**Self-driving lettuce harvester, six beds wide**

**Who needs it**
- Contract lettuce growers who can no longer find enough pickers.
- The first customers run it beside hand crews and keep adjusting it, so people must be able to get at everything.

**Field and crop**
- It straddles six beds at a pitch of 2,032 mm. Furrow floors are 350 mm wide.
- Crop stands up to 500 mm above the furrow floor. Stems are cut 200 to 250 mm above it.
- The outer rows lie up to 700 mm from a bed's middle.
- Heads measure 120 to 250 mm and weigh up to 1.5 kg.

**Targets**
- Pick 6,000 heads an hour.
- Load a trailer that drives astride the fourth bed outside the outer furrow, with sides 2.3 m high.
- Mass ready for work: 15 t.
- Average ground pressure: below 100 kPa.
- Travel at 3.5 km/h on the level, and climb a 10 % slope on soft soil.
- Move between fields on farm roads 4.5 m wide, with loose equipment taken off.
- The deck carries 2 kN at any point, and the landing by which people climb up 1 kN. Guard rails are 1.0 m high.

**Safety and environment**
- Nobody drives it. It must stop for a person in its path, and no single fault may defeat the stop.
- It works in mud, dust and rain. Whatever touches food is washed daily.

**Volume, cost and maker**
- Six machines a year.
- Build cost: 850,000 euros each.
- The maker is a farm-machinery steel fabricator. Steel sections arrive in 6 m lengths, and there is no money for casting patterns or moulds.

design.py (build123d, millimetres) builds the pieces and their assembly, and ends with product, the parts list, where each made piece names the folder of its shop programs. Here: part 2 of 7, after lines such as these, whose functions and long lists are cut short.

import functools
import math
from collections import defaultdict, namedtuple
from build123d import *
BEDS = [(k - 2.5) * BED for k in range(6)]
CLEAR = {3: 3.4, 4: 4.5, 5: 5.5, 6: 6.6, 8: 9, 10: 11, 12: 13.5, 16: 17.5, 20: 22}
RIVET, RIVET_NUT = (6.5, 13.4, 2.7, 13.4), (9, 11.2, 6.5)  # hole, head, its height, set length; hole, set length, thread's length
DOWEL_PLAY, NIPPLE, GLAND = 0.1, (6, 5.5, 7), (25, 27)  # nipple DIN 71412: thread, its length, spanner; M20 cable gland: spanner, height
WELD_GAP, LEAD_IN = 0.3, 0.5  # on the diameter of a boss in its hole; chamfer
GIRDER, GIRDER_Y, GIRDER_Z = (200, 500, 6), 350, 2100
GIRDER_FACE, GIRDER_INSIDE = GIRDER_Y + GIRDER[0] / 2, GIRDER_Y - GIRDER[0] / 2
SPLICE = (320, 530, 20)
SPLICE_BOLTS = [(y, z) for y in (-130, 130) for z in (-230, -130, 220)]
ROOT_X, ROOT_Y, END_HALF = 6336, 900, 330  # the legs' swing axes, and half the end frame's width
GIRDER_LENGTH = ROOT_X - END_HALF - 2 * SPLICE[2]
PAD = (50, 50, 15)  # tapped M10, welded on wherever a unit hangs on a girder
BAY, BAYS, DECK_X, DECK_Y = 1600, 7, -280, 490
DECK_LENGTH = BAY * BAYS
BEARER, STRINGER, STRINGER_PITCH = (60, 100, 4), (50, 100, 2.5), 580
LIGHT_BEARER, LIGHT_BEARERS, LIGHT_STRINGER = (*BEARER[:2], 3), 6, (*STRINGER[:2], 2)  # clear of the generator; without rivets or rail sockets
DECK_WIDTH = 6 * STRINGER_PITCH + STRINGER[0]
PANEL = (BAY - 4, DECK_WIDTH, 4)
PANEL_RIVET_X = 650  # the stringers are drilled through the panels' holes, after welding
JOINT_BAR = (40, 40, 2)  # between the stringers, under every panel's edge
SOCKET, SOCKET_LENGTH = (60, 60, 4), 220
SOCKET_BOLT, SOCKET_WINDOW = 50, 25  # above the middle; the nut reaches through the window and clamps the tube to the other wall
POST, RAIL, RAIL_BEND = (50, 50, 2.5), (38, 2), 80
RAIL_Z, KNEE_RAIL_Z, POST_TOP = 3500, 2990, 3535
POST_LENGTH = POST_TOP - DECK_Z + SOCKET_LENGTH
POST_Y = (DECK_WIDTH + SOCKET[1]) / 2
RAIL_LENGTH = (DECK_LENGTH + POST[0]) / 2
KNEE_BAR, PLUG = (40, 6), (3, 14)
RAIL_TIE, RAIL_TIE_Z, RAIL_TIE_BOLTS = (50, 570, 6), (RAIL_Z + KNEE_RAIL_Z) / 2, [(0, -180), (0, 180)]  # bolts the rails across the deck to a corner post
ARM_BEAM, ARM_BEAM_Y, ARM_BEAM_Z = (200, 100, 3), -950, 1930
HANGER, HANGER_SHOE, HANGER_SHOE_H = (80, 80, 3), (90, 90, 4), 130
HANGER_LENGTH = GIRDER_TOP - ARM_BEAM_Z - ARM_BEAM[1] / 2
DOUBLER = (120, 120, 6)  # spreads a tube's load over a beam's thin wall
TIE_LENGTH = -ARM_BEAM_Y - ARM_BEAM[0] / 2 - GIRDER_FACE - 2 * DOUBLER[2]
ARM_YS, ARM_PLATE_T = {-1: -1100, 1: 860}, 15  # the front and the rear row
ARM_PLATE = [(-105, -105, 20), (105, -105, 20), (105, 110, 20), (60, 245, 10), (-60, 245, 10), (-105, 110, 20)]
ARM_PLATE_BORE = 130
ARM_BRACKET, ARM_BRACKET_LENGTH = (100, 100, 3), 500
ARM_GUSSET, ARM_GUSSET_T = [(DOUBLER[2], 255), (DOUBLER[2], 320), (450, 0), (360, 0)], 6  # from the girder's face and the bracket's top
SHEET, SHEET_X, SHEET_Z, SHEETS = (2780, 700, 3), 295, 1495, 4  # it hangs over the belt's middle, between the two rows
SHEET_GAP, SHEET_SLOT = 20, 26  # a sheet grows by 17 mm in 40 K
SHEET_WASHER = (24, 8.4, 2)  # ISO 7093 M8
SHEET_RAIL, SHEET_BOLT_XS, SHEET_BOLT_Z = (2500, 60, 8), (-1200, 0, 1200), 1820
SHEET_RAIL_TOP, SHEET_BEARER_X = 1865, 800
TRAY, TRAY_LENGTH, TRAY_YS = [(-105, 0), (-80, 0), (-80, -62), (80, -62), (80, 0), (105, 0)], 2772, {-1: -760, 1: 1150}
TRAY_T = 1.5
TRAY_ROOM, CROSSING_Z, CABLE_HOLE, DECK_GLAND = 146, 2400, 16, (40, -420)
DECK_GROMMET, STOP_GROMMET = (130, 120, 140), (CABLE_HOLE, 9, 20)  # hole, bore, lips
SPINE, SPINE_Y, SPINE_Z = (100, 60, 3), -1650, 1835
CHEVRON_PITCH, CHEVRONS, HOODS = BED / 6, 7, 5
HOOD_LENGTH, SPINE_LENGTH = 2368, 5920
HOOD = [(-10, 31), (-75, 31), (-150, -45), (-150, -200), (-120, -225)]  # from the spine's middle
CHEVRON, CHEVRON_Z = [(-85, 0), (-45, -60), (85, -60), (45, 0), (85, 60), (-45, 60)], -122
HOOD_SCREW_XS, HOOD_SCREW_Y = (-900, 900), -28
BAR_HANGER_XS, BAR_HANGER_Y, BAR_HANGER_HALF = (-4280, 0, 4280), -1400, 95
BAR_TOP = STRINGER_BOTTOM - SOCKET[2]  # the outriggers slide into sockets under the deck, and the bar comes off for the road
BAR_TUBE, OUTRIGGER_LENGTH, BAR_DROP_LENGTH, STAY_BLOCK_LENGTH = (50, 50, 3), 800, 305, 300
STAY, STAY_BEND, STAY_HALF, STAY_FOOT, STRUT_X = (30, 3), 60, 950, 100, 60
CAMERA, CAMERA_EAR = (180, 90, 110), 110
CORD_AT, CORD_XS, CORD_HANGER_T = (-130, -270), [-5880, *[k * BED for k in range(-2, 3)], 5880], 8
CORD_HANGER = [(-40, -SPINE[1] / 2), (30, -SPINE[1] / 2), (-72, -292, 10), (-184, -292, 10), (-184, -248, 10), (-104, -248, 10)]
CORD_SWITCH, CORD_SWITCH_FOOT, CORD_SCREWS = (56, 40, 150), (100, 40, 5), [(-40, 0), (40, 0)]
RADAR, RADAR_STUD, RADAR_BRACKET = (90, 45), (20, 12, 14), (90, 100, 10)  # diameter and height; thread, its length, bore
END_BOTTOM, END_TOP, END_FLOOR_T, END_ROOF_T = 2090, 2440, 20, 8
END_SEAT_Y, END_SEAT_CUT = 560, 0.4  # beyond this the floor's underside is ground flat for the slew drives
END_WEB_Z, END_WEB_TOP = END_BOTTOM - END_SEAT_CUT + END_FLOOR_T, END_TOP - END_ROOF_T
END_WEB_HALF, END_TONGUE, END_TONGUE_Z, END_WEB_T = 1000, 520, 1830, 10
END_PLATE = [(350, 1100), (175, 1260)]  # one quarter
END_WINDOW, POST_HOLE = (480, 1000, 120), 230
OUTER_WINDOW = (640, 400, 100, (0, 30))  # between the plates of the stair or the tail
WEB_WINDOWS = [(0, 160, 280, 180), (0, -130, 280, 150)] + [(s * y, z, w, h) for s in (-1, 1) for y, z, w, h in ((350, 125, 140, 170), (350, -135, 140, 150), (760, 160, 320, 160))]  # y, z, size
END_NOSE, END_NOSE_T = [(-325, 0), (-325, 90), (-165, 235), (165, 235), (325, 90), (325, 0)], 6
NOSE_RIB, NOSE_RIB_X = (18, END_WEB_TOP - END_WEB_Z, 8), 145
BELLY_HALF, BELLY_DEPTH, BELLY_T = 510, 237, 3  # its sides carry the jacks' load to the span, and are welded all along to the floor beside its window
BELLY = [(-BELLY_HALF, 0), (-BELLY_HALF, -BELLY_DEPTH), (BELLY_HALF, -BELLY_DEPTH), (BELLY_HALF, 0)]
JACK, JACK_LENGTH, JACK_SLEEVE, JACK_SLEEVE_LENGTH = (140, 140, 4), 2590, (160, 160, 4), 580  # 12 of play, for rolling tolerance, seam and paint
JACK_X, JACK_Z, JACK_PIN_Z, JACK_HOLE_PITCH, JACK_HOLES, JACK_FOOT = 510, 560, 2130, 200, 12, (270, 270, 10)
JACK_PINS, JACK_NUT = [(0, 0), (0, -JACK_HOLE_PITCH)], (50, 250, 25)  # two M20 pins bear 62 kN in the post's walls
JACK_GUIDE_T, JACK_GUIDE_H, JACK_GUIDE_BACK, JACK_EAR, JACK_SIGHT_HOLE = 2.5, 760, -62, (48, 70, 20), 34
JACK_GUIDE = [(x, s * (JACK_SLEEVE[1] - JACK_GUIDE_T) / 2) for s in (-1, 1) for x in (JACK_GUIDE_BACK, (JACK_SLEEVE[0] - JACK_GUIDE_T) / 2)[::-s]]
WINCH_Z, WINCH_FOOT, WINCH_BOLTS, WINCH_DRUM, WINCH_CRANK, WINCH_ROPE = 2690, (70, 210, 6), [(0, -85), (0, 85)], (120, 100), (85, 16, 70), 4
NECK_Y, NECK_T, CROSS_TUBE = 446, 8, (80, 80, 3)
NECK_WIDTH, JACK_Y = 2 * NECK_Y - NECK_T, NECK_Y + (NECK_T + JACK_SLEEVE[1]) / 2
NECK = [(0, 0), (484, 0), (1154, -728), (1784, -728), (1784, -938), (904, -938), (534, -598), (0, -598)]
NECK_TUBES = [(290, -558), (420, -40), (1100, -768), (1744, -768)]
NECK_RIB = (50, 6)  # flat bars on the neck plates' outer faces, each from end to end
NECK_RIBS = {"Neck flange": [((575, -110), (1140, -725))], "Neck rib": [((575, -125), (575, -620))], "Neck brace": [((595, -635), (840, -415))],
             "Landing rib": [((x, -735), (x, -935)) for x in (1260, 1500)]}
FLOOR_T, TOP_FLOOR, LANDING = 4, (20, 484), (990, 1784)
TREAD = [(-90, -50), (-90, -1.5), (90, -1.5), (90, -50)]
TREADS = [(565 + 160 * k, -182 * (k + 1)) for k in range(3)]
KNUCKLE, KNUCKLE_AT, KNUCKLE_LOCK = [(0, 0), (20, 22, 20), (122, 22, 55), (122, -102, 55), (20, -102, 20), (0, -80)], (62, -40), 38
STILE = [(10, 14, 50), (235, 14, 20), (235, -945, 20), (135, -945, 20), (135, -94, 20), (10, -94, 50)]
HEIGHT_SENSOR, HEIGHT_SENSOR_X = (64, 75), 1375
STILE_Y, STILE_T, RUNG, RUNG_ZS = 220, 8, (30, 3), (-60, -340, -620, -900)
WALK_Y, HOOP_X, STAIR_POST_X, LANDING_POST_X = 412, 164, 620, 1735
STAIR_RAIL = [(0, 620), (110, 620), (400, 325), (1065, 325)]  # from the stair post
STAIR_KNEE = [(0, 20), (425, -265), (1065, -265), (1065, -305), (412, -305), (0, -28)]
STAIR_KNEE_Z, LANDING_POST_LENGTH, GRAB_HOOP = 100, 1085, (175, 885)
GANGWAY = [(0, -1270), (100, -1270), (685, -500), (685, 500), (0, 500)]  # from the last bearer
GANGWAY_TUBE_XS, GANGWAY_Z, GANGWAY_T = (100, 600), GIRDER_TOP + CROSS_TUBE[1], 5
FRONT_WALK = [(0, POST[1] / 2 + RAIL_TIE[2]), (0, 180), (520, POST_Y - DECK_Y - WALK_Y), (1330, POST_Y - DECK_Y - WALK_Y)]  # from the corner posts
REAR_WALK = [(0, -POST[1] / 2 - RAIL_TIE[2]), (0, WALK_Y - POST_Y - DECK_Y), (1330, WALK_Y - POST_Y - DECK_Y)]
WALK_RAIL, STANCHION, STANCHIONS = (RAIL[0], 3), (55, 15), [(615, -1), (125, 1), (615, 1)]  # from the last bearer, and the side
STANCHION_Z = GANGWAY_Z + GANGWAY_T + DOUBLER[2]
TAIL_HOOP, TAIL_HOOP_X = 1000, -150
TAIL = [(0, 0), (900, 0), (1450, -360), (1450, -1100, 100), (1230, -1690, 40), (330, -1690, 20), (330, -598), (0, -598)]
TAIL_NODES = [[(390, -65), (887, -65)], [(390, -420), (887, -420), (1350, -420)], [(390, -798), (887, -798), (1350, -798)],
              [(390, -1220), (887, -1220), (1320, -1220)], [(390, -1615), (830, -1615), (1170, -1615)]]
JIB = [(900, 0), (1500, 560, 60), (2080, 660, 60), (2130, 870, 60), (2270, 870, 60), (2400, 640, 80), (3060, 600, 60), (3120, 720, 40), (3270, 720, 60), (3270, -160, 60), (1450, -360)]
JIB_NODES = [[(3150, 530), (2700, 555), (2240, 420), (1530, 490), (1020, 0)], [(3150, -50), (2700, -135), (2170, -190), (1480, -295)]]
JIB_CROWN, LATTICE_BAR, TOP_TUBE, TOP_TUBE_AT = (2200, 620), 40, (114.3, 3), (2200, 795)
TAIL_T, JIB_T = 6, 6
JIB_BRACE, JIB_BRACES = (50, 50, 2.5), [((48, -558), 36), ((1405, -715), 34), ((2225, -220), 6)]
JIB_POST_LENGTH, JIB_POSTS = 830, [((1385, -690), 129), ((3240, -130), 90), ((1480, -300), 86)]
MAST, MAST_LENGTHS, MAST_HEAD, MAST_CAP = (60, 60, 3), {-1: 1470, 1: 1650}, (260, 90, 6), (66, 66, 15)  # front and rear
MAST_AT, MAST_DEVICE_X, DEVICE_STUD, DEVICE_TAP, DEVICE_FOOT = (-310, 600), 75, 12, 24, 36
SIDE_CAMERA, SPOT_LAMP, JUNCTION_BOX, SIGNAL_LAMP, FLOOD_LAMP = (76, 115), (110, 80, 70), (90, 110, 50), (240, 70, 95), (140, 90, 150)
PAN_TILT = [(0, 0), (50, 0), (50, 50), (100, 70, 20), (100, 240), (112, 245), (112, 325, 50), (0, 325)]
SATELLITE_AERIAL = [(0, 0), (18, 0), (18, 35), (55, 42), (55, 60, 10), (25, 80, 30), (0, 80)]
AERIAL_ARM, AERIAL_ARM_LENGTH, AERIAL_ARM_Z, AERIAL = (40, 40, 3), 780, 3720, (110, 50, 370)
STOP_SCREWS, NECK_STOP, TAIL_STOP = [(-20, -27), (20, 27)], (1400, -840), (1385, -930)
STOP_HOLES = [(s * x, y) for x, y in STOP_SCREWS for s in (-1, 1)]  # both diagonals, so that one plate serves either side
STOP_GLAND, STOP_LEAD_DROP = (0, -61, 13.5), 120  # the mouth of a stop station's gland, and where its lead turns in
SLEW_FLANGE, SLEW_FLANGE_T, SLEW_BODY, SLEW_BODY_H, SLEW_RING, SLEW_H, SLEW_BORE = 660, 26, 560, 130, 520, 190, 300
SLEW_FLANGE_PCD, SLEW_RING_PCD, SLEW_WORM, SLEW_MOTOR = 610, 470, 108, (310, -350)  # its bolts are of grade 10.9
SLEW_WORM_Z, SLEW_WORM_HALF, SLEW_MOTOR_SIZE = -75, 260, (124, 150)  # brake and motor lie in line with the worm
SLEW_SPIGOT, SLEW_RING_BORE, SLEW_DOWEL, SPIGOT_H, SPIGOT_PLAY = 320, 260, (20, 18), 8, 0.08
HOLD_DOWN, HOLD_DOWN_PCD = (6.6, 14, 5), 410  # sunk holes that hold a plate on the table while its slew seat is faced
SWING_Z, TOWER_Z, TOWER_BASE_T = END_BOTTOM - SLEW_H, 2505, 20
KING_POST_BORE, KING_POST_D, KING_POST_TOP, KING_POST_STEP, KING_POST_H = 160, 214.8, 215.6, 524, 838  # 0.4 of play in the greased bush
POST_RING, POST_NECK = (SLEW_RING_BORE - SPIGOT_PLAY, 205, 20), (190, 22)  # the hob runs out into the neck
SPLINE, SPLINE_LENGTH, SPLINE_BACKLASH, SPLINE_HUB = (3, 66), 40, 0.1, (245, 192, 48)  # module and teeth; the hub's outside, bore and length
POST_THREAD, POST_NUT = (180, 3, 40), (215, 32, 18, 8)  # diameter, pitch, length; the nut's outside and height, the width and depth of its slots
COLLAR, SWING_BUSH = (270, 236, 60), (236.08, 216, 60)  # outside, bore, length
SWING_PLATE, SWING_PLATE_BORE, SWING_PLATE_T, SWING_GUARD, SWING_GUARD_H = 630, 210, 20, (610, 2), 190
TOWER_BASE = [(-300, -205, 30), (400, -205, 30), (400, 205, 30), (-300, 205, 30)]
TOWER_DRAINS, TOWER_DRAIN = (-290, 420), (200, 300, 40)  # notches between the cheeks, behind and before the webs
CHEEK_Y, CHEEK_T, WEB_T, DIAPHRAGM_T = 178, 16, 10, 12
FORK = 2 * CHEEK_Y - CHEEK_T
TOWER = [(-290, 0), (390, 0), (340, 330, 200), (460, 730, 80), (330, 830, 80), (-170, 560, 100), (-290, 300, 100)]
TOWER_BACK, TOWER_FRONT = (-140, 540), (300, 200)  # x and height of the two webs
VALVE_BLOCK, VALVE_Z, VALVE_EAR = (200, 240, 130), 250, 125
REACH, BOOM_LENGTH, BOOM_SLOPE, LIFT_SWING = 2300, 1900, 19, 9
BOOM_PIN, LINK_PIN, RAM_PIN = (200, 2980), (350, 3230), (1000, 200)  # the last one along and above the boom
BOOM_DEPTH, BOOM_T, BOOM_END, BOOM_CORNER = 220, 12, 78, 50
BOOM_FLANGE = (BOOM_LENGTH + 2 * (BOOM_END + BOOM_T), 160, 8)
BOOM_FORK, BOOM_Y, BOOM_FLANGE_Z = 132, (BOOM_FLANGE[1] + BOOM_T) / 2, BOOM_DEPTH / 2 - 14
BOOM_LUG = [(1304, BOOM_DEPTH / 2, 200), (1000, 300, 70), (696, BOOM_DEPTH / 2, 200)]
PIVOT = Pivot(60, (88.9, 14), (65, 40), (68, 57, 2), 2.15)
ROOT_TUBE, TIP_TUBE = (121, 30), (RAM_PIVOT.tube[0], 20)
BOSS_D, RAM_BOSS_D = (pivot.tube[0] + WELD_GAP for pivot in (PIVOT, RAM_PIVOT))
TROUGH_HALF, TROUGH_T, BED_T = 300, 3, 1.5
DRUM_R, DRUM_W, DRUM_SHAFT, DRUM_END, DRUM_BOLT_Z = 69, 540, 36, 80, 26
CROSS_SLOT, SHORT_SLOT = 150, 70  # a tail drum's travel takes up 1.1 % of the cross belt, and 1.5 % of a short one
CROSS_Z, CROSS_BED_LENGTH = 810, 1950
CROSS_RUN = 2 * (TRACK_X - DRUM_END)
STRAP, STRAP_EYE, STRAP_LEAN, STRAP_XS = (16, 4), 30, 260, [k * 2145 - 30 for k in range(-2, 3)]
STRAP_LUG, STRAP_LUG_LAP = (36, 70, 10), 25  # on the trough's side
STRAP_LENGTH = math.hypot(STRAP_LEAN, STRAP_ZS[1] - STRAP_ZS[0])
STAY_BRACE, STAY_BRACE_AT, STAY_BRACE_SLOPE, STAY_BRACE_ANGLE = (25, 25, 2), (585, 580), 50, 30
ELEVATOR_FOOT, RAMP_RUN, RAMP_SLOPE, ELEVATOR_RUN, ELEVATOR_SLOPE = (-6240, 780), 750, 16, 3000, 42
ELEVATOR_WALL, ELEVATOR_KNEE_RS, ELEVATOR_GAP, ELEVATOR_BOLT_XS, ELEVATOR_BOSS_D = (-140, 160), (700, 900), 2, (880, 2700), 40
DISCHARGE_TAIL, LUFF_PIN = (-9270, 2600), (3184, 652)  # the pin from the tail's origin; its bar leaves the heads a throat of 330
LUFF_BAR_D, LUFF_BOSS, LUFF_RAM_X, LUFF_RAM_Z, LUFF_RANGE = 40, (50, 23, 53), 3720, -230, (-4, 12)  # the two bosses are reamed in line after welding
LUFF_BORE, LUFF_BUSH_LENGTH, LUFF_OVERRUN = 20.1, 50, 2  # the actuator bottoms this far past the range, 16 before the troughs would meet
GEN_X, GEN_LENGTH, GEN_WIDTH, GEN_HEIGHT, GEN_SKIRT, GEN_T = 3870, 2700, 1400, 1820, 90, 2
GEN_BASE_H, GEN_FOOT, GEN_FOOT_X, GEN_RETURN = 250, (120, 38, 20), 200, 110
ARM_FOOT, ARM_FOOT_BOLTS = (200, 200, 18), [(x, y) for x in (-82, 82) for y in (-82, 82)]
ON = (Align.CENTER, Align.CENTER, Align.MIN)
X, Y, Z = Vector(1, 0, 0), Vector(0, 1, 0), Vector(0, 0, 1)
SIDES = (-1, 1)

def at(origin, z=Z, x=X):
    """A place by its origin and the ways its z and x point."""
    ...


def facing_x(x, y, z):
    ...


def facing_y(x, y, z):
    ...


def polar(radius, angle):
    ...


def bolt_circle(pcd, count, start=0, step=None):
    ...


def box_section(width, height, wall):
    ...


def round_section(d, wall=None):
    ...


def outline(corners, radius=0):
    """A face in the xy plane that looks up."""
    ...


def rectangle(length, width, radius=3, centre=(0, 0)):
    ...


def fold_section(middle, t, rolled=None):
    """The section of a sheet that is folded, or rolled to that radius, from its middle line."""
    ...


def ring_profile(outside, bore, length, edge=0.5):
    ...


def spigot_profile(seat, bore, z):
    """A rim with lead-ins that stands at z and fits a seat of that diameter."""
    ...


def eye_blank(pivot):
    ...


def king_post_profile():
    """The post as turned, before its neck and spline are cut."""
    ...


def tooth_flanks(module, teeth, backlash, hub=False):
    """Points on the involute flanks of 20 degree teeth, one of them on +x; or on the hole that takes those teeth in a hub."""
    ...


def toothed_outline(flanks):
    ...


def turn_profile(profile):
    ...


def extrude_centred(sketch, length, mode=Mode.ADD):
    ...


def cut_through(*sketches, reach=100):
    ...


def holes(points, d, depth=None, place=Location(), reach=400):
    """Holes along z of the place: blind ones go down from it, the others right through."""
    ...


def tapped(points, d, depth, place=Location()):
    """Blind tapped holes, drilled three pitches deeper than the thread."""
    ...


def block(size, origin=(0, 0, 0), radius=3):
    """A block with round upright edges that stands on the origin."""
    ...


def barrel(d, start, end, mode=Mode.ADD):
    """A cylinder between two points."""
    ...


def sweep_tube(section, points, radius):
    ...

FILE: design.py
def lofted(rows):
    """A smooth body along x through the rows. Each section is four like curves, the squarer the fuller."""
    wires = []
    for x, wide, high, full in rows:
        handle = (8 * 0.5 ** (1 / full) - 4) / 3
        quarter, edges = [(1, 0), (1, handle), (handle, 1), (0, 1)], []
        for _ in range(4):
            edges.append(Edge.make_bezier(*[Vector(x, wide * u, high * v) for u, v in quarter]))
            quarter = [(-v, u) for u, v in quarter]
        wires.append(Wire(edges))
    return Solid.make_loft(wires)


# ======== Span, deck and guard rails
def make_girder():
    with BuildPart() as p:
        extrude_centred(box_section(*GIRDER), GIRDER_LENGTH)
    return p.part


def make_splice_plate():
    with BuildPart() as p:
        extrude_centred(rectangle(*SPLICE[:2], 15), SPLICE[2])
        cut_through(rectangle(GIRDER[0] - 60, GIRDER[1] - 60, 30))
        holes(SPLICE_BOLTS, CLEAR[20])
    return p.part


def make_mounting_pad():
    with BuildPart() as p:
        block(PAD)
        holes([(0, 0)], 10)
    return p.part


def make_deck_bearer():
    with BuildPart() as p:
        extrude_centred(box_section(*BEARER), DECK_WIDTH)
    return p.part


def make_light_deck_bearer():
    with BuildPart() as p:
        extrude_centred(box_section(*LIGHT_BEARER), DECK_WIDTH)
    return p.part


def make_stringer():
    with BuildPart() as p:
        extrude_centred(box_section(*LIGHT_STRINGER), DECK_LENGTH / 2)
    return p.part


def make_drilled_stringer():
    with BuildPart() as p:
        extrude_centred(box_section(*STRINGER), DECK_LENGTH / 2)
        along = [(k + 0.5) * BAY + s * PANEL_RIVET_X - DECK_LENGTH / 4 for k in range(BAYS) for s in SIDES][:BAYS]
        holes([(z, 0) for z in along], RIVET[0], 10, at((0, STRINGER[1] / 2, 0), Y, Z))
    return p.part


def make_joint_bar():
    with BuildPart() as p:
        extrude_centred(box_section(*JOINT_BAR), STRINGER_PITCH - STRINGER[0])
    return p.part


def panel_rivets():
    return [(s * PANEL_RIVET_X, k * STRINGER_PITCH) for s in SIDES for k in (-3, 0, 3)]


def make_deck_panel():
    with BuildPart() as p:
        block(PANEL)  # tread plate, like all floors and treads: its raised pattern is left off
        holes(panel_rivets(), RIVET[0])
    return p.part


def make_generator_deck_panel():
    with BuildPart() as p:
        block(PANEL)
        holes(panel_rivets(), RIVET[0])
        cut_through(*[rectangle(GEN_FOOT[0] + 20, GEN_FOOT[1] + 20, 5, (GEN_FOOT_X, s * STRINGER_PITCH)) for s in SIDES])
        holes([DECK_GLAND], DECK_GROMMET[0])
    return p.part


def make_blind_rivet():  # mandrel and swollen end are left off
    with BuildPart() as p:
        hole, head, height, length = RIVET
        turn_profile([(0, -length), (hole / 2, -length), (hole / 2, 0), (head / 2, 0), (head / 2, height / 3), (hole / 2, height), (0, height)])
    return p.part


def make_generator_foot():
    with BuildPart() as p:
        block(GEN_FOOT)
        holes([(0, 0)], 16)
    return p.part


def make_post_socket():
    with BuildPart() as p:
        extrude_centred(box_section(*SOCKET), SOCKET_LENGTH)
        for s, d in zip(SIDES, (SOCKET_WINDOW, CLEAR[10])):
            holes([(0, 0)], d, 2 * SOCKET[2], at((s * SOCKET[0] / 2, 0, SOCKET_BOLT), X * s, Y))
    return p.part


def rail_post():
    extrude(box_section(*POST), -POST_LENGTH)
    holes([(0, z - POST_TOP) for z in (RAIL_Z, KNEE_RAIL_Z)], RAIL[0] + WELD_GAP, place=facing_x(0, 0, 0))
    holes([(0, SOCKET_LENGTH / 2 + SOCKET_BOLT - POST_LENGTH)], CLEAR[10], place=facing_x(0, 0, 0))


def make_rail_post():
    with BuildPart() as p:
        rail_post()
    return p.part


def make_corner_post():
    with BuildPart() as p:
        rail_post()
        holes(RAIL_TIE_BOLTS, CLEAR[10], place=facing_y(0, 0, RAIL_TIE_Z - POST_TOP))
    return p.part


def make_rail_tie():
    with BuildPart() as p:
        block(RAIL_TIE, radius=8)
        holes(RAIL_TIE_BOLTS, CLEAR[10])
    return p.part


def make_rail():
    with BuildPart() as p:
        extrude_centred(round_section(*RAIL), RAIL_LENGTH)
    return p.part


def make_post_cap():
    with BuildPart() as p:
        block((*POST[:2], PLUG[0]), radius=2 * POST[2])
        extrude(rectangle(POST[0] - 2 * POST[2], POST[1] - 2 * POST[2], POST[2]), -PLUG[1])  # the plugs' oversize ribs are drawn as a plain spigot
        extrude(rectangle(POST[0] - 4 * POST[2], POST[1] - 4 * POST[2], POST[2]), -PLUG[1], mode=Mode.SUBTRACT)
    return p.part


def round_plug(d, wall):
    r = d / 2 - wall
    turn_profile([(0, 0), (r - 2, 0), (r - 2, -PLUG[1]), (r, -PLUG[1]), (r, 0), (d / 2, 0), (d / 2 - 1, PLUG[0]), (0, PLUG[0])])


def make_rail_plug():
    with BuildPart() as p:
        round_plug(*RAIL)
    return p.part


def make_stay_plug():
    with BuildPart() as p:
        round_plug(*STAY)
    return p.part


def walk_rail_path(plan):
    return [(*p, 0) for p in plan] + [(*plan[-1], END_TOP - RAIL_Z)]


def knee_bar_path(plan):
    return plan[:-1] + [(plan[-1][0] - RAIL[0] / 2, plan[-1][1])]


def hoop_path(width, height):
    return [(0, 0, 0), (0, 0, height), (width, 0, height), (width, 0, 0)]


def stair_hoop_path():
    height = RAIL_Z - END_WEB_TOP - FLOOR_T
    return [(0, 0, 0), (0, 0, height), (STAIR_POST_X - POST[0] / 2 - HOOP_X, 0, height)]


def stair_rail_path():
    return [(x, 0, z - STAIR_RAIL[0][1]) for x, z in STAIR_RAIL]


def make_front_walk_rail():
    with BuildPart() as p:
        sweep_tube(WALK_RAIL, walk_rail_path(FRONT_WALK), RAIL_BEND)
    return p.part


def make_rear_walk_rail():
    with BuildPart() as p:
        sweep_tube(WALK_RAIL, walk_rail_path(REAR_WALK), RAIL_BEND)
    return p.part


def make_front_knee_bar():
    with BuildPart() as p:
        extrude_centred(fold_section(knee_bar_path(FRONT_WALK), KNEE_BAR[1]), KNEE_BAR[0])
    return p.part


def make_rear_knee_bar():
    with BuildPart() as p:
        extrude_centred(fold_section(knee_bar_path(REAR_WALK), KNEE_BAR[1]), KNEE_BAR[0])
    return p.part


def make_stanchion():
    with BuildPart() as p:
        edge, rail, knee, notch = -KNEE_BAR[1] / 2, RAIL_Z - STANCHION_Z, KNEE_RAIL_Z - STANCHION_Z, RAIL[0] + WELD_GAP
        with BuildSketch():
            add(outline([(edge, 0), (edge + STANCHION[0], 0), (edge + STANCHION[0], POST_TOP - STANCHION_Z, 30), (edge, POST_TOP - STANCHION_Z, 3)]))
            SlotCenterPoint((-notch, rail), (0, rail), notch, mode=Mode.SUBTRACT)
            add(rectangle(2 * KNEE_BAR[1], KNEE_BAR[0] + WELD_GAP, 0, (edge, knee)), mode=Mode.SUBTRACT)
        extrude(amount=STANCHION[1] / 2, both=True)
    return p.part


def make_end_rail():
    with BuildPart() as p:
        extrude_centred(round_section(*RAIL), 2 * (POST_Y - RAIL_TIE[2]) - POST[1])
    return p.part


def make_gangway():
    with BuildPart() as p:
        extrude(outline(GANGWAY, 10), GANGWAY_T)
    return p.part


def make_arm_beam():
    with BuildPart() as p:
        extrude_centred(box_section(*ARM_BEAM), DECK_LENGTH / 2)
    return p.part


def make_beam_hanger():
    with BuildPart() as p:
        extrude(box_section(*HANGER), HANGER_LENGTH)
    return p.part


def make_hanger_shoe():
    with BuildPart() as p:
        extrude(box_section(*HANGER_SHOE), HANGER_SHOE_H)
    return p.part


def make_doubler_plate():
    with BuildPart() as p:
        block(DOUBLER, radius=15)
    return p.part


def make_beam_tie():
    with BuildPart() as p:
        extrude(box_section(*HANGER), TIE_LENGTH)
    return p.part


def make_arm_plate():
    with BuildPart() as p:
        extrude(outline(ARM_PLATE), ARM_PLATE_T)
        holes(ARM_FOOT_BOLTS, 10)
        holes([(0, 0)], ARM_PLATE_BORE)
    return p.part


def make_arm_bracket():
    with BuildPart() as p:
        extrude(box_section(*ARM_BRACKET), ARM_BRACKET_LENGTH)
    return p.part


def make_arm_gusset():
    with BuildPart() as p:
        extrude_centred(outline(ARM_GUSSET, 2), ARM_GUSSET_T)
    return p.part


def make_sheet_bearer():
    with BuildPart() as p:
        extrude_centred(box_section(*JOINT_BAR), 2 * (GIRDER_INSIDE - DOUBLER[2]))
    return p.part


def make_strap_lug():
    with BuildPart() as p:
        extrude_centred(rectangle(*STRAP_LUG[:2]), STRAP_LUG[2])
        holes([(0, 0)], 10)
    return p.part


def make_conveyor_strap():
    with BuildPart() as p:
        with BuildSketch():
            Rectangle(STRAP_LENGTH, STRAP[0], align=(Align.MIN, Align.CENTER))
            with Locations((0, 0), (STRAP_LENGTH, 0)):
                SlotOverall(2 * STRAP_EYE, STRAP_EYE)
                SlotOverall(2 * CLEAR[10], CLEAR[10], mode=Mode.SUBTRACT)  # the trough is levelled in these slots
        extrude(amount=STRAP[1])
    return p.part


def make_sheet_rail():
    with BuildPart() as p:
        block(SHEET_RAIL, radius=0)
        holes([(x, SHEET_BOLT_Z - SHEET_RAIL_TOP + SHEET_RAIL[1] / 2) for x in SHEET_BOLT_XS], 8)
    return p.part


def make_back_sheet():
    with BuildPart() as p:
        block(SHEET, radius=10)
        cut_through(*[rectangle(SHEET_SLOT, CLEAR[8], 4, (x, SHEET_BOLT_Z - SHEET_Z)) for x in SHEET_BOLT_XS])
    return p.part


def make_sheet_washer():
    with BuildPart() as p:
        Cylinder(SHEET_WASHER[0] / 2, SHEET_WASHER[2], align=ON)
        holes([(0, 0)], SHEET_WASHER[1])
    return p.part


def make_cable_tray():
    with BuildPart() as p:
        extrude_centred(fold_section(TRAY, TRAY_T), TRAY_LENGTH - 10)
    return p.part


# ======== Camera bar
def hood_xs():
    return [(k - HOODS // 2) * CHEVRONS * CHEVRON_PITCH for k in range(HOODS)]


def stay_ends():
    """Where the stay's middle lies on the spine and on the drops above the stay block, as (0, y, z)."""
    block_z = BAR_TOP - BAR_TUBE[1] - BAR_DROP_LENGTH - BAR_TUBE[1] / 2
    return Vector(0, SPINE_Y + 20, SPINE_Z + SPINE[1] / 2 + STAY[0] / 2), Vector(0, BAR_HANGER_Y - BAR_TUBE[0] / 2 - STAY[0] / 2, block_z + BAR_TUBE[1])


def stay_path():
    foot, apex = stay_ends()
    rise = (apex - foot).length
    half = [(STAY_HALF + STAY_FOOT, 0, 0), (STAY_HALF, 0, 0), (STAY_BLOCK_LENGTH / 2, 0, rise)]
    return [(-x, y, z) for x, y, z in half] + half[::-1]


def strut_rise():
    return stay_ends()[1].Z - BAR_TUBE[1] - SPINE_Z - SPINE[1] / 2


def make_bar_outrigger():
    with BuildPart() as p:
        extrude(box_section(*BAR_TUBE), -OUTRIGGER_LENGTH)
        holes([(0, 0)], CLEAR[10], place=facing_y(0, 0, BAR_HANGER_Y - BAR_TUBE[0] / 2 - DECK_Y + 3 * STRINGER_PITCH - SOCKET_BOLT))
    return p.part


def make_bar_drop():
    with BuildPart() as p:
        extrude(box_section(*BAR_TUBE), -BAR_DROP_LENGTH)
    return p.part


def make_stay_block():
    with BuildPart() as p:
        extrude_centred(box_section(*BAR_TUBE), STAY_BLOCK_LENGTH)
    return p.part


def make_bar_strut():
    with BuildPart() as p:
        half = strut_rise() / math.sqrt(2)
        extrude_centred(round_section(*STAY), 2 * (half + STAY[0]))
        for s in SIDES:
            split(bisect_by=Plane((0, 0, s * half), z_dir=(1, 0, -s)))
    return p.part


def make_bar_stay():
    with BuildPart() as p:
        sweep_tube(STAY, stay_path(), STAY_BEND)
    return p.part


def spine_holes(side):
    middle = side * SPINE_LENGTH / 2
    screws = [x + dx for x in hood_xs() for dx in HOOD_SCREW_XS]
    holes([(x - middle, HOOD_SCREW_Y) for x in screws if x * side > 0], RIVET_NUT[0], 10, at((0, SPINE[1] / 2, 0), Y, Z))
    holes([(x + s * CAMERA_EAR - middle, 0) for x in BEDS for s in SIDES if x * side > 0], RIVET_NUT[0], 10, at((0, -SPINE[1] / 2, 0), -Y, Z))


def make_left_spine():
    with BuildPart() as p:
        extrude_centred(box_section(*SPINE), SPINE_LENGTH)
        spine_holes(-1)
    return p.part


def make_right_spine():
    with BuildPart() as p:
        extrude_centred(box_section(*SPINE), SPINE_LENGTH)
        spine_holes(1)
    return p.part


def make_rivet_nut():  # its thin head and folded collar are left off
    with BuildPart() as p:
        hole, length, thread = RIVET_NUT
        turn_profile([(3, -length), (hole / 2, -length), (hole / 2, 0), (3.6, 0), (3.6, thread - length), (3, thread - length)])
    return p.part


def make_camera_hood():
    with BuildPart() as p:
        extrude_centred(fold_section(HOOD, GEN_T), HOOD_LENGTH)
        cut_through(*[at((HOOD[2][0], CHEVRON_Z, (k - CHEVRONS // 2) * CHEVRON_PITCH), -X, Z) * outline(CHEVRON, 4) for k in range(CHEVRONS)], reach=5)
        holes([(x, HOOD_SCREW_Y) for x in HOOD_SCREW_XS], CLEAR[6], 10, at((0, SPINE[1] / 2 + GEN_T, 0), Y, Z))
    return p.part


def make_depth_camera():
    with BuildPart() as p:
        block(CAMERA, radius=12)
        block((2 * CAMERA_EAR + 24, 40, 4))
        holes([(s * CAMERA_EAR, 0) for s in SIDES], CLEAR[6])
        holes([(x, 0, CAMERA[2]) for x in (-55, 0, 55)], 30, 3)
    return p.part


def cord_switch_place(side):
    return facing_x(side * (CORD_XS[-1] - CORD_HANGER_T / 2), SPINE_Y, SPINE_Z) * at((*CORD_AT, 0), Z * -side)


def bar_radar_place(x):
    return facing_y(x, BAR_HANGER_Y - 1.5 * BAR_TUBE[0] + RADAR_BRACKET[2], BAR_TOP - BAR_TUBE[1] - RADAR_BRACKET[1] / 2)


def make_cord_hanger():
    with BuildPart() as p:
        extrude_centred(outline(CORD_HANGER), CORD_HANGER_T)
        holes([CORD_AT], CABLE_HOLE)
        holes(CORD_SCREWS, 5, place=Pos(*CORD_AT))
    return p.part


def make_cord_switch():
    with BuildPart() as p:
        block(CORD_SWITCH, radius=6)
        block(CORD_SWITCH_FOOT)
        holes(CORD_SCREWS, CLEAR[5])
    return p.part


def make_safety_radar():
    with BuildPart() as p:
        (d, height), (thread, length, bore) = RADAR, RADAR_STUD
        turn_profile([(0, 0), (bore / 2, 0), (bore / 2, -length), (thread / 2, -length), (thread / 2, 0), (d / 2, 0), (d / 2, height, 10), (0, height)])
    return p.part


def make_radar_bracket():
    with BuildPart() as p:
        extrude(rectangle(*RADAR_BRACKET[:2]), -RADAR_BRACKET[2])
        holes([(0, 0)], RADAR_STUD[0])
    return p.part


# ======== End frames
def end_plate_outline():
    half = END_PLATE + [(-x, y) for x, y in END_PLATE[::-1]]
    return outline(half + [(-x, -y) for x, y in half], 30)


def end_web_outline():
    half = [(END_TONGUE, END_TONGUE_Z - END_WEB_Z), (END_TONGUE, 0), (END_WEB_HALF, 0), (END_WEB_HALF, END_WEB_TOP - END_WEB_Z)]
    return outline(half + [(-y, z) for y, z in half[::-1]])


def slew_bolts():
    """The flange's bolts keep clear of the worm."""
    return bolt_circle(SLEW_FLANGE_PCD, 8, 47, 38)


def slew_dowels():
    return bolt_circle(SLEW_RING_PCD, 4, 22.5)


def hold_down_points():
    return bolt_circle(HOLD_DOWN_PCD, 4)


def hold_down_holes(face):
    hole, head, sunk = HOLD_DOWN
    holes(hold_down_points(), head, sunk, face)
    with Locations(*[face * Pos(*p, -sunk) for p in hold_down_points()]):
        CounterSinkHole(hole / 2, head / 2, counter_sink_angle=118)


def slew_turn(motor_way):
    """The turn that sets a slew drive's motor at that angle."""
    return Rot(0, 0, motor_way - math.degrees(math.atan2(SLEW_MOTOR[1], SLEW_MOTOR[0])))


def swing_drive_place(side):
    return Pos(0, side * ROOT_Y) * slew_turn(side * 135)


def elevator_frame():
    return at((ELEVATOR_FOOT[0], 0, ELEVATOR_FOOT[1]), Z, -X) * Rot(0, -RAMP_SLOPE, 0) * ramp_place().inverse()


def ramp_place():
    """The tail drum and the gentle leg, from the elevator's knee."""
    return Rot(0, ELEVATOR_SLOPE - RAMP_SLOPE, 0) * Pos(-RAMP_RUN, 0, 0)


def make_end_floor():
    with BuildPart() as p:
        extrude(end_plate_outline(), END_FLOOR_T)
        cut_through(rectangle(*END_WINDOW))
        cut_through(*[rectangle(100, 2 * END_TONGUE + 1, 0, (s * (END_HALF - t + 50), 0)) for s, t in zip(SIDES, (SPLICE[2], END_WEB_T))])
        for s in SIDES:
            extrude(rectangle(4 * END_HALF, 2 * ROOT_Y, 0, (0, s * (END_SEAT_Y + ROOT_Y))), END_SEAT_CUT, mode=Mode.SUBTRACT)
            holes([(0, s * ROOT_Y)], SLEW_SPIGOT)  # the post collar is welded on over a mandrel in this bore, and the two are then finished in line
            holes(slew_bolts(), 20, place=swing_drive_place(s))
    return p.part


def make_end_roof():
    with BuildPart() as p:
        extrude(end_plate_outline(), END_ROOF_T)
        holes([(0, s * ROOT_Y) for s in SIDES], POST_HOLE)
    return p.part


def make_inner_web():
    with BuildPart() as p:
        extrude(end_web_outline(), SPLICE[2])
        holes([(s * GIRDER_Y + y, GIRDER_Z + z - END_WEB_Z) for s in SIDES for y, z in SPLICE_BOLTS], 20)
        cut_through(*[rectangle(width, height, 40, (y, z)) for y, z, width, height in WEB_WINDOWS])
    return p.part


def make_outer_web():
    with BuildPart() as p:
        extrude(end_web_outline(), END_WEB_T)
        cut_through(rectangle(*OUTER_WINDOW))
    return p.part


def make_end_nose():
    with BuildPart() as p:
        extrude(fold_section(END_NOSE, END_NOSE_T), END_WEB_TOP - END_WEB_Z)
    return p.part


def make_nose_rib():
    with BuildPart() as p:
        extrude_centred(rectangle(*NOSE_RIB[:2], 0), NOSE_RIB[2])
    return p.part

def make_belly_plate():
    with BuildPart() as p:
        extrude(fold_section(BELLY, BELLY_T), 2 * END_HALF - SPLICE[2] - END_WEB_T)
    return p.part


def greased_ring(sizes, d):
    """A ring with a hole for the grease in the middle of its +x side."""
    turn_profile(ring_profile(*sizes))
    barrel(d, (0, 0, sizes[2] / 2), (sizes[0], 0, sizes[2] / 2), Mode.SUBTRACT)


def make_grease_nipple():
    with BuildPart() as p:
        d, length, spanner = NIPPLE
        extrude(hexagon(spanner), 3)
        turn_profile([(0, -length), (d / 2, -length), (d / 2, 3), (2.45, 5.5), (3.25, 7.3), (1.6, 10.5), (0, 10.5)])
    return p.part


def make_post_collar():
    with BuildPart() as p:
        greased_ring(COLLAR, NIPPLE[0])
    return p.part


def make_swing_bush():
    with BuildPart() as p:
        greased_ring(SWING_BUSH, 4)  # shut in between the roof and the tower
    return p.part


def make_jack_sleeve():
    with BuildPart() as p:
        extrude_centred(box_section(*JACK_SLEEVE), JACK_SLEEVE_LENGTH)
        holes(JACK_PINS, CLEAR[20], place=facing_y(0, 0, 0))
        holes([(0, JACK_HOLE_PITCH / 2)], CLEAR[10], 10, facing_y(0, -JACK_SLEEVE[1] / 2, 0))  # clamp screw
    return p.part


def make_jack_post():
    with BuildPart() as p:
        extrude(box_section(*JACK), JACK_LENGTH)
        first = (JACK_PIN_Z - JACK_Z) % JACK_HOLE_PITCH
        holes([(0, first + k * JACK_HOLE_PITCH) for k in range(JACK_HOLES)], 20.5, place=facing_y(0, 0, 0))
    return p.part


def make_jack_guide():
    with BuildPart() as p:
        extrude(fold_section(JACK_GUIDE, JACK_GUIDE_T), JACK_GUIDE_H)
        wide, high, eye = JACK_EAR
        back, front, side = JACK_GUIDE_BACK, JACK_SLEEVE[0] / 2, facing_y(0, 0, 0)
        cut_through(side * rectangle(front - back - 2 * wide, 2 * high, 15, ((front + back) / 2, JACK_GUIDE_H)))
        holes([(x, JACK_GUIDE_H - high / 2) for x in (back + wide / 2, front - wide / 2 - 3)], eye, place=side)  # lashing eyes
        holes([(0, k * JACK_HOLE_PITCH - JACK_SLEEVE_LENGTH / 2) for k in range(2, 5)], JACK_SIGHT_HOLE, place=side)
    return p.part


def make_jack_winch():
    with BuildPart() as p:
        (d, wide), (throw, bar, grip) = WINCH_DRUM, WINCH_CRANK
        axis, crank = WINCH_FOOT[2] + d / 2 + 2, d + 2 * bar
        block(WINCH_FOOT, radius=10)
        holes(WINCH_BOLTS, CLEAR[10])
        block((wide / 2, d / 2, axis), radius=6)
        barrel(0.8 * d, (-wide / 2, 0, axis), (wide / 2, 0, axis))
        for s in SIDES:
            barrel(d, (s * (wide / 2 - bar), 0, axis), (s * wide / 2, 0, axis))
        barrel(bar, (0, 0, axis), (0, 0, crank))
        extrude(Pos(0, 0, crank) * Rot(0, 0, 60) * rectangle(throw + 2 * bar, 2 * bar, bar - 2, (throw / 2, 0)), bar / 2)
        barrel(1.5 * bar, (*polar(throw, 60), crank), (*polar(throw, 60), crank + grip))
    return p.part


def make_jack_nut_plate():
    with BuildPart() as p:
        block(JACK_NUT, (0, -JACK_HOLE_PITCH / 2, 0), 10)
        holes(JACK_PINS, 20)
    return p.part


def make_jack_foot():
    with BuildPart() as p:
        block(JACK_FOOT, radius=20)
        holes([(0, 0)], 20)  # drain
    return p.part


def make_neck_plate():
    with BuildPart() as p:
        extrude_centred(outline(NECK), NECK_T)
        holes(JACK_PINS, CLEAR[20], place=Pos(JACK_X - END_HALF, JACK_PIN_Z - END_WEB_TOP))
        holes(STOP_HOLES, 4, place=Pos(*NECK_STOP))
    return p.part


def neck_rib(name):
    extrude_centred(rectangle(round(math.dist(*NECK_RIBS[name][0])), NECK_RIB[0], 0, (0, NECK_RIB[0] / 2)), NECK_RIB[1])


def make_neck_flange():
    with BuildPart() as p:
        neck_rib("Neck flange")
    return p.part


def make_neck_rib():
    with BuildPart() as p:
        neck_rib("Neck rib")
    return p.part


def make_neck_brace():
    with BuildPart() as p:
        neck_rib("Neck brace")
    return p.part


def make_landing_rib():
    with BuildPart() as p:
        neck_rib("Landing rib")
    return p.part


def make_cross_tube():
    with BuildPart() as p:
        extrude_centred(box_section(*CROSS_TUBE), NECK_WIDTH)
    return p.part


def make_top_floor():
    with BuildPart() as p:
        block((TOP_FLOOR[1] - TOP_FLOOR[0], 2 * NECK_Y, FLOOR_T))
    return p.part


def make_landing_floor():
    with BuildPart() as p:
        block((LANDING[1] - LANDING[0], NECK_WIDTH, FLOOR_T))
    return p.part


def make_stair_tread():
    with BuildPart() as p:
        extrude_centred(fold_section(TREAD, TROUGH_T), NECK_WIDTH)
    return p.part


def make_ladder_knuckle():
    with BuildPart() as p:
        extrude_centred(outline(KNUCKLE), STILE_T)
        holes([KNUCKLE_AT], CLEAR[20])
        holes([(0, s * KNUCKLE_LOCK) for s in SIDES], CLEAR[10], place=Pos(*KNUCKLE_AT))
    return p.part


def make_ladder_stile():
    with BuildPart() as p:
        extrude_centred(outline(STILE), STILE_T)
        holes([KNUCKLE_AT], CLEAR[20])
        holes([(0, KNUCKLE_LOCK)], CLEAR[10], place=Pos(*KNUCKLE_AT))
    return p.part


def make_ladder_rung():
    with BuildPart() as p:
        extrude_centred(round_section(*RUNG), 2 * STILE_Y - STILE_T)
    return p.part


def make_stair_post():
    with BuildPart() as p:
        extrude(box_section(*POST), POST_TOP - END_WEB_TOP - TREADS[0][1])
    return p.part


def make_landing_post():
    with BuildPart() as p:
        extrude(box_section(*POST), LANDING_POST_LENGTH)
    return p.part


def make_stair_hoop():
    with BuildPart() as p:
        sweep_tube(RAIL, stair_hoop_path(), RAIL_BEND)
    return p.part


def make_stair_rail():
    with BuildPart() as p:
        sweep_tube(RAIL, stair_rail_path(), RAIL_BEND)
    return p.part


def make_stair_knee_bar():
    with BuildPart() as p:
        extrude_centred(outline(STAIR_KNEE), KNEE_BAR[1])
    return p.part


def make_hoop_knee_bar():
    with BuildPart() as p:
        length = STAIR_POST_X - POST[0] / 2 - HOOP_X - RAIL[0] / 2
        extrude_centred(rectangle(length, KNEE_BAR[0], 0, (length / 2, 0)), KNEE_BAR[1])
    return p.part


def make_grab_hoop():
    with BuildPart() as p:
        sweep_tube(RAIL, hoop_path(*GRAB_HOOP[::-1]), RAIL_BEND)
    return p.part


def stay_top():
    """The top of a conveyor stay, from the cross conveyor's tail drum."""
    return ROOT_X + END_HALF + NECK_TUBES[0][0] - CROSS_RUN / 2, END_WEB_TOP + NECK_TUBES[0][1] - CROSS_TUBE[1] / 2 - CROSS_Z


def make_conveyor_stay():
    with BuildPart() as p:
        x, z = stay_top()
        extrude_centred(outline([(-90, -70, 20), (110, -70, 60), (x + 35, z - 80), (x + 35, z), (x - 55, z), (70, 70, 60), (-90, 70, 20)]), TAIL_T)
        cut_through(*[rectangle(CROSS_SLOT, CLEAR[10], 5, (0, s * DRUM_BOLT_Z)) for s in SIDES])
    return p.part


def make_stay_brace():
    with BuildPart() as p:
        along, across = polar(1, STAY_BRACE_ANGLE)
        half = TROUGH_HALF / across
        extrude_centred(box_section(*STAY_BRACE), 2 * (half + STAY_BRACE[0]))
        for s in SIDES:
            split(bisect_by=Plane((0, 0, s * half), z_dir=(s * along, 0, -s * across)))
    return p.part


def lattice_window(*corners):
    """The opening between the bars that join three nodes."""
    a, b, c = points = [Vector(p) for p in corners]
    sides = [(b - c).length, (c - a).length, (a - b).length]
    middle, radius = (a * sides[0] + b * sides[1] + c * sides[2]) / sum(sides), (b - a).cross(c - a).length / sum(sides)
    return outline([tuple(middle + (p - middle) * (1 - LATTICE_BAR / 2 / radius))[:2] for p in points], 10)


def lattice(nodes):
    windows = []
    for upper, lower in zip(nodes, nodes[1:]):
        for k in range(max(len(upper), len(lower)) - 1):
            bay = upper[k:k + 2] + lower[k:k + 2][::-1]
            crossing = [sum(v) / len(bay) for v in zip(*bay)]
            windows += [lattice_window(*bay)] if len(bay) == 3 else [lattice_window(bay[n - 1], bay[n], crossing) for n in range(4)]
    return windows


def make_top_tube():
    with BuildPart() as p:
        extrude_centred(round_section(*TOP_TUBE), NECK_WIDTH)
    return p.part


def make_tail_plate():
    with BuildPart() as p:
        extrude_centred(outline(TAIL), NECK_T)
        cut_through(*lattice(TAIL_NODES))
        holes(JACK_PINS, CLEAR[20], place=Pos(JACK_X - END_HALF, JACK_PIN_Z - END_WEB_TOP))
        holes(STOP_HOLES, 4, place=Pos(*TAIL_STOP))
    return p.part


def make_jib_plate():
    with BuildPart() as p:
        extrude_centred(outline(JIB), JIB_T)
        cut_through(*lattice(JIB_NODES), *[lattice_window(*JIB_NODES[0][k:k + 2], JIB_CROWN) for k in (1, 2)])
        holes([LUFF_PIN], LUFF_BOSS[1] + 4)
    return p.part


def make_jib_brace():
    with BuildPart() as p:
        half = NECK_WIDTH / math.sqrt(2)
        extrude_centred(box_section(*JIB_BRACE), 2 * (half + JIB_BRACE[0]))
        for s in SIDES:
            split(bisect_by=Plane((0, 0, s * half), z_dir=(s, 0, -s)))
    return p.part


def make_jib_post():
    with BuildPart() as p:
        extrude(box_section(*JIB_BRACE), JIB_POST_LENGTH)
    return p.part


def make_tail_hoop():
    with BuildPart() as p:
        sweep_tube(RAIL, tail_hoop_path(), RAIL_BEND)
    return p.part


def tail_hoop_path():
    return hoop_path(TAIL_HOOP, RAIL_Z - END_TOP - DOUBLER[2])[:-1] + [(TAIL_HOOP, 0, -END_ROOF_T - DOUBLER[2])]


def make_elevator_boss():
    with BuildPart() as p:
        extrude(round_section(ELEVATOR_BOSS_D), TROUGH_HALF - NECK_WIDTH / 2)
        tapped([(0, 0)], 10, 24)
    return p.part


def make_luff_boss():
    with BuildPart() as p:
        extrude(round_section(LUFF_BOSS[0]), LUFF_BOSS[2])
        holes([(0, 0)], LUFF_BOSS[1])
    return p.part


def make_luff_bush():
    with BuildPart() as p:
        turn_profile(ring_profile(LUFF_BOSS[1], LUFF_BORE, LUFF_BUSH_LENGTH, 0.4))
    return p.part


# ======== Masts and what they carry
def make_mast():
    with BuildPart() as p:
        extrude(box_section(*MAST), MAST_LENGTHS[-1])
    return p.part


def make_tall_mast():
    with BuildPart() as p:
        extrude(box_section(*MAST), MAST_LENGTHS[1])
    return p.part


def make_mast_cap():
    with BuildPart() as p:
        block(MAST_CAP, radius=8)
        holes([(0, 0)], 10)
    return p.part


def make_mast_head():
    with BuildPart() as p:
        block(MAST_HEAD, radius=20)
        holes([(s * MAST_DEVICE_X, 0) for s in SIDES], CLEAR[10])
    return p.part


def make_aerial_arm():
    with BuildPart() as p:
        extrude(box_section(*AERIAL_ARM), AERIAL_ARM_LENGTH)
        for side, d in ((1, CLEAR[10]), (-1, 26)):  # the lower hole lets the socket in
            holes([(0, 0)], d, 10, at((0, side * AERIAL_ARM[1] / 2, AERIAL_ARM_LENGTH - AERIAL_ARM[0]), Y * side))
    return p.part


def make_radio_aerial():
    with BuildPart() as p:
        block(AERIAL, radius=20)
        fillet(p.edges().group_by(Axis.Z)[-1], 12)
        barrel(10, (0, 0, 0), (0, 0, 24), Mode.SUBTRACT)
    return p.part


def lens(d, start, end):
    barrel(d, start, end)
    holes([(0, 0)], 0.8 * d, 5, Plane(end, z_dir=Vector(end) - Vector(start)).location)


def stud_foot(height):
    barrel(10, (0, 0, -DEVICE_STUD), (0, 0, 0))
    barrel(DEVICE_FOOT, (0, 0, 0), (0, 0, height))


def make_pan_tilt_camera():
    with BuildPart() as p:
        turn_profile(PAN_TILT)
        lens(110, (0, 0, 150), (0, -140, 150))
        extrude(facing_y(0, 0, 275) * rectangle(150, 70, 30), 170)  # sun visor
        barrel(10, (0, 0, 0), (0, 0, DEVICE_TAP), Mode.SUBTRACT)
    return p.part


def make_flood_lamp():
    with BuildPart() as p:
        wide, deep, high = FLOOD_LAMP
        block((DEVICE_FOOT, DEVICE_FOOT, high))
        face = facing_y(0, -deep / 2, high)
        extrude(face * rectangle(wide, high, 16), -deep)
        extrude(face * rectangle(wide - 20, high - 20, 8), -5, mode=Mode.SUBTRACT)
        barrel(10, (0, 0, 0), (0, 0, DEVICE_TAP), Mode.SUBTRACT)
    return p.part


def make_side_camera():
    with BuildPart() as p:
        d, reach = SIDE_CAMERA
        stud_foot(reach / 2)
        turn_profile([(0, reach - d), (d / 2, reach - d, 8), (d / 2, reach, 25), (0, reach)])
        lens(d / 2, (0, 0, reach - 0.6 * d), (0, -0.6 * d, reach - 0.6 * d))
    return p.part


def make_spot_lamp():
    with BuildPart() as p:
        d, deep, reach = SPOT_LAMP
        stud_foot(reach)
        lens(d, (0, deep / 2, reach), (0, -deep / 2, reach))
    return p.part


def make_signal_lamp():
    with BuildPart() as p:
        long, deep, wide = SIGNAL_LAMP
        stud_foot(wide)
        extrude_centred(facing_y(0, 0, wide) * rectangle(long, wide, 30), deep)
        for s in SIDES:
            lens(deep, (s * long / 4, 0, wide), (s * long / 4, -0.7 * deep, wide))
    return p.part


def make_satellite_aerial():
    with BuildPart() as p:
        barrel(10, (0, 0, -DEVICE_STUD), (0, 0, 0))
        turn_profile(SATELLITE_AERIAL)
    return p.part


def make_mast_junction_box():
    with BuildPart() as p:
        barrel(10, (0, 0, -DEVICE_STUD), (0, 0, 0))
        block(JUNCTION_BOX, radius=10)
    return p.part


def make_height_sensor():
    with BuildPart() as p:
        barrel(10, (0, 0, -DEVICE_STUD), (0, 0, 0))
        lens(HEIGHT_SENSOR[0], (0, 0, 0), (0, 0, HEIGHT_SENSOR[1]))
    return p.part


def make_work_lamp():
    with BuildPart() as p:
        block((36, 36, 110))
        barrel(120, (0, 35, 150), (0, -45, 150))
        barrel(104, (0, -45, 150), (0, -40, 150), Mode.SUBTRACT)
        barrel(10, (0, 0, 0), (0, 0, 24), Mode.SUBTRACT)
    return p.part


def make_stop_button():
    with BuildPart() as p:
        block((68, 68, 53), radius=5)
        turn_profile([(0, 53), (15, 53), (15, 73), (20, 73), (20, 92, 8), (0, 92)])
        extrude(at(STOP_GLAND, Y) * hexagon(GLAND[0]), GLAND[1])
        holes(STOP_SCREWS, CLEAR[4])
        holes(STOP_SCREWS, 9, 49, Pos(0, 0, 53))  # the screws go in with the lid off; box and lid are drawn as one
    return p.part


# ======== Legs
def make_slew_housing():
    with BuildPart() as p:
        barrel(SLEW_FLANGE, (0, 0, 0), (0, 0, -SLEW_FLANGE_T))
        barrel(SLEW_BODY, (0, 0, 0), (0, 0, -SLEW_BODY_H))
        x, y = SLEW_MOTOR
        barrel(SLEW_WORM, (x, y, SLEW_WORM_Z), (x, SLEW_WORM_HALF, SLEW_WORM_Z))
        extrude(facing_y(x, y, SLEW_WORM_Z) * rectangle(SLEW_MOTOR_SIZE[0] + 6, SLEW_MOTOR_SIZE[0] + 6, 25), y + SLEW_WORM_HALF)  # brake
        extrude(facing_y(x, y, SLEW_WORM_Z) * round_section(SLEW_MOTOR_SIZE[0]), SLEW_MOTOR_SIZE[1])
        turn_profile(spigot_profile(SLEW_SPIGOT, SLEW_BORE, 0))
        holes([(0, 0)], SLEW_BORE)
        holes(slew_bolts(), CLEAR[20], SLEW_FLANGE_T)
    return p.part


def make_slew_ring():
    with BuildPart() as p:
        barrel(SLEW_RING, (0, 0, -SLEW_BODY_H), (0, 0, -SLEW_H))
        barrel(SLEW_BORE - 0.2, (0, 0, -SLEW_H), (0, 0, -10))
        holes([(0, 0)], SLEW_RING_BORE)
        for x, y in slew_dowels():
            barrel(SLEW_DOWEL[0], (x, y, -SLEW_H), (x, y, -SLEW_H - SLEW_DOWEL[1]))
        holes(bolt_circle(SLEW_RING_PCD, 8), 16, 32, at((0, 0, -SLEW_H), -Z))
    return p.part


def make_king_post():
    with BuildPart() as p:
        turn_profile(king_post_profile())
        neck, length = POST_NECK
        extrude(round_section(KING_POST_TOP, (KING_POST_TOP - neck) / 2), -length, mode=Mode.SUBTRACT)
        with BuildSketch(Plane.XY.offset(-length)):
            Circle(KING_POST_TOP / 2)
            add(toothed_outline(tooth_flanks(*SPLINE, SPLINE_BACKLASH)), mode=Mode.SUBTRACT)
        extrude(amount=-SPLINE_LENGTH, mode=Mode.SUBTRACT)
    return p.part


def make_post_ring():
    with BuildPart() as p:
        turn_profile(ring_profile(*POST_RING))
    return p.part


def make_spline_hub():
    with BuildPart() as p:
        turn_profile(ring_profile(*SPLINE_HUB, 1))
        cut_through(toothed_outline(tooth_flanks(*SPLINE, 0, hub=True)))
    return p.part


def make_post_nut():  # its locking pins are left undrawn
    with BuildPart() as p:
        outside, height, width, depth = POST_NUT
        turn_profile(ring_profile(outside, POST_THREAD[0], height, 1))
        cut_through(*[Rot(0, 0, 90 * k) * rectangle(2 * depth, width, 0, (outside / 2, 0)) for k in range(4)])
    return p.part


def make_swing_plate():  # it is drilled after welding, in a jig that sits in the hub's spline
    with BuildPart() as p:
        extrude(round_section(SWING_PLATE), SWING_PLATE_T)
        hold_down_holes(Pos(0, 0, SWING_PLATE_T))
        holes(bolt_circle(SLEW_RING_PCD, 8), CLEAR[16])
        holes(slew_dowels(), SLEW_DOWEL[0] + DOWEL_PLAY)
        holes([(0, 0)], SWING_PLATE_BORE)
        holes(bolt_circle(350, 8, 22.5), 75)
    return p.part


def make_swing_guard():
    with BuildPart() as p:
        extrude(round_section(*SWING_GUARD), -SWING_GUARD_H)
    return p.part


def make_tower_base():
    with BuildPart() as p:
        extrude(outline(TOWER_BASE), TOWER_BASE_T)
        cut_through(*[rectangle(*TOWER_DRAIN, (x, 0)) for x in TOWER_DRAINS])
        holes([(0, 0)], KING_POST_TOP + WELD_GAP)
    return p.part


def make_tower_diaphragm():  # with the base, it takes the leg's moment into the king post as a couple
    with BuildPart() as p:
        extrude(rectangle(TOWER_FRONT[0] - TOWER_BACK[0] - WEB_T, FORK, 0, ((TOWER_FRONT[0] + TOWER_BACK[0]) / 2, 0)), DIAPHRAGM_T)
        holes([(0, 0)], KING_POST_TOP + WELD_GAP)
    return p.part


def make_tower_cheek():
    with BuildPart() as p:
        extrude_centred(outline(TOWER), CHEEK_T)
        for (x, z), d in ((BOOM_PIN, BOSS_D), (LINK_PIN, RAM_BOSS_D)):
            holes([(x, z - TOWER_Z - TOWER_BASE_T)], d)
    return p.part


def make_tower_back():
    with BuildPart() as p:
        extrude_centred(rectangle(FORK, TOWER_BACK[1], 0, (0, TOWER_BACK[1] / 2)), WEB_T)
        holes([(s * VALVE_EAR, VALVE_Z) for s in SIDES], 10)
    return p.part


def make_fork_web():
    with BuildPart() as p:
        extrude_centred(rectangle(FORK, TOWER_FRONT[1], 0, (0, TOWER_FRONT[1] / 2)), WEB_T)
    return p.part


def make_valve_block():
    with BuildPart() as p:
        block(VALVE_BLOCK, radius=6)
        block((2 * VALVE_EAR + 30, 60, 15))
        holes([(s * VALVE_EAR, 0) for s in SIDES], CLEAR[10])
        for x in (-72, -24, 24, 72):  # solenoids
            barrel(40, (x, -VALVE_BLOCK[1] / 2, 70), (x, -VALVE_BLOCK[1] / 2 - 70, 70))
    return p.part


def make_boom_cheek():
    with BuildPart() as p:
        half = BOOM_DEPTH / 2
        corners = [(-half, half), (-half, -half), (BOOM_LENGTH + half, -half), (BOOM_LENGTH + half, half)]
        extrude_centred(outline(corners + BOOM_LUG, BOOM_CORNER), BOOM_T)
        for centre, tube in (((0, 0), ROOT_TUBE), ((BOOM_LENGTH, 0), TIP_TUBE), (RAM_PIN, PIVOT.tube)):
            holes([centre], tube[0] + WELD_GAP)
    return p.part


def make_boom_flange():
    with BuildPart() as p:
        extrude_centred(rectangle(*BOOM_FLANGE[:2], 0), BOOM_FLANGE[2])
    return p.part


def make_boom_end():
    with BuildPart() as p:
        extrude_centred(rectangle(BOOM_FLANGE[1], 2 * BOOM_FLANGE_Z - BOOM_FLANGE[2], 0), BOOM_T)
        holes([(0, 2 * BOOM_T - BOOM_FLANGE_Z)], BOOM_T)  # vent and drain
    return p.part


def pin_eye(pivot):
    turn_profile(eye_blank(pivot))
    holes([(0, 0)], pivot.d)  # H8, bored in line after welding


def boss(tube, pivot, length):
    extrude_centred(round_section(tube[0]), length)
    holes([(0, 0)], pivot.bush[0])  # H7, after welding


def wrapped_bush(pivot):
    extrude(round_section(pivot.bush[0], (pivot.bush[0] - pivot.d) / 2), -pivot.bush[1])  # drawn as pressed in
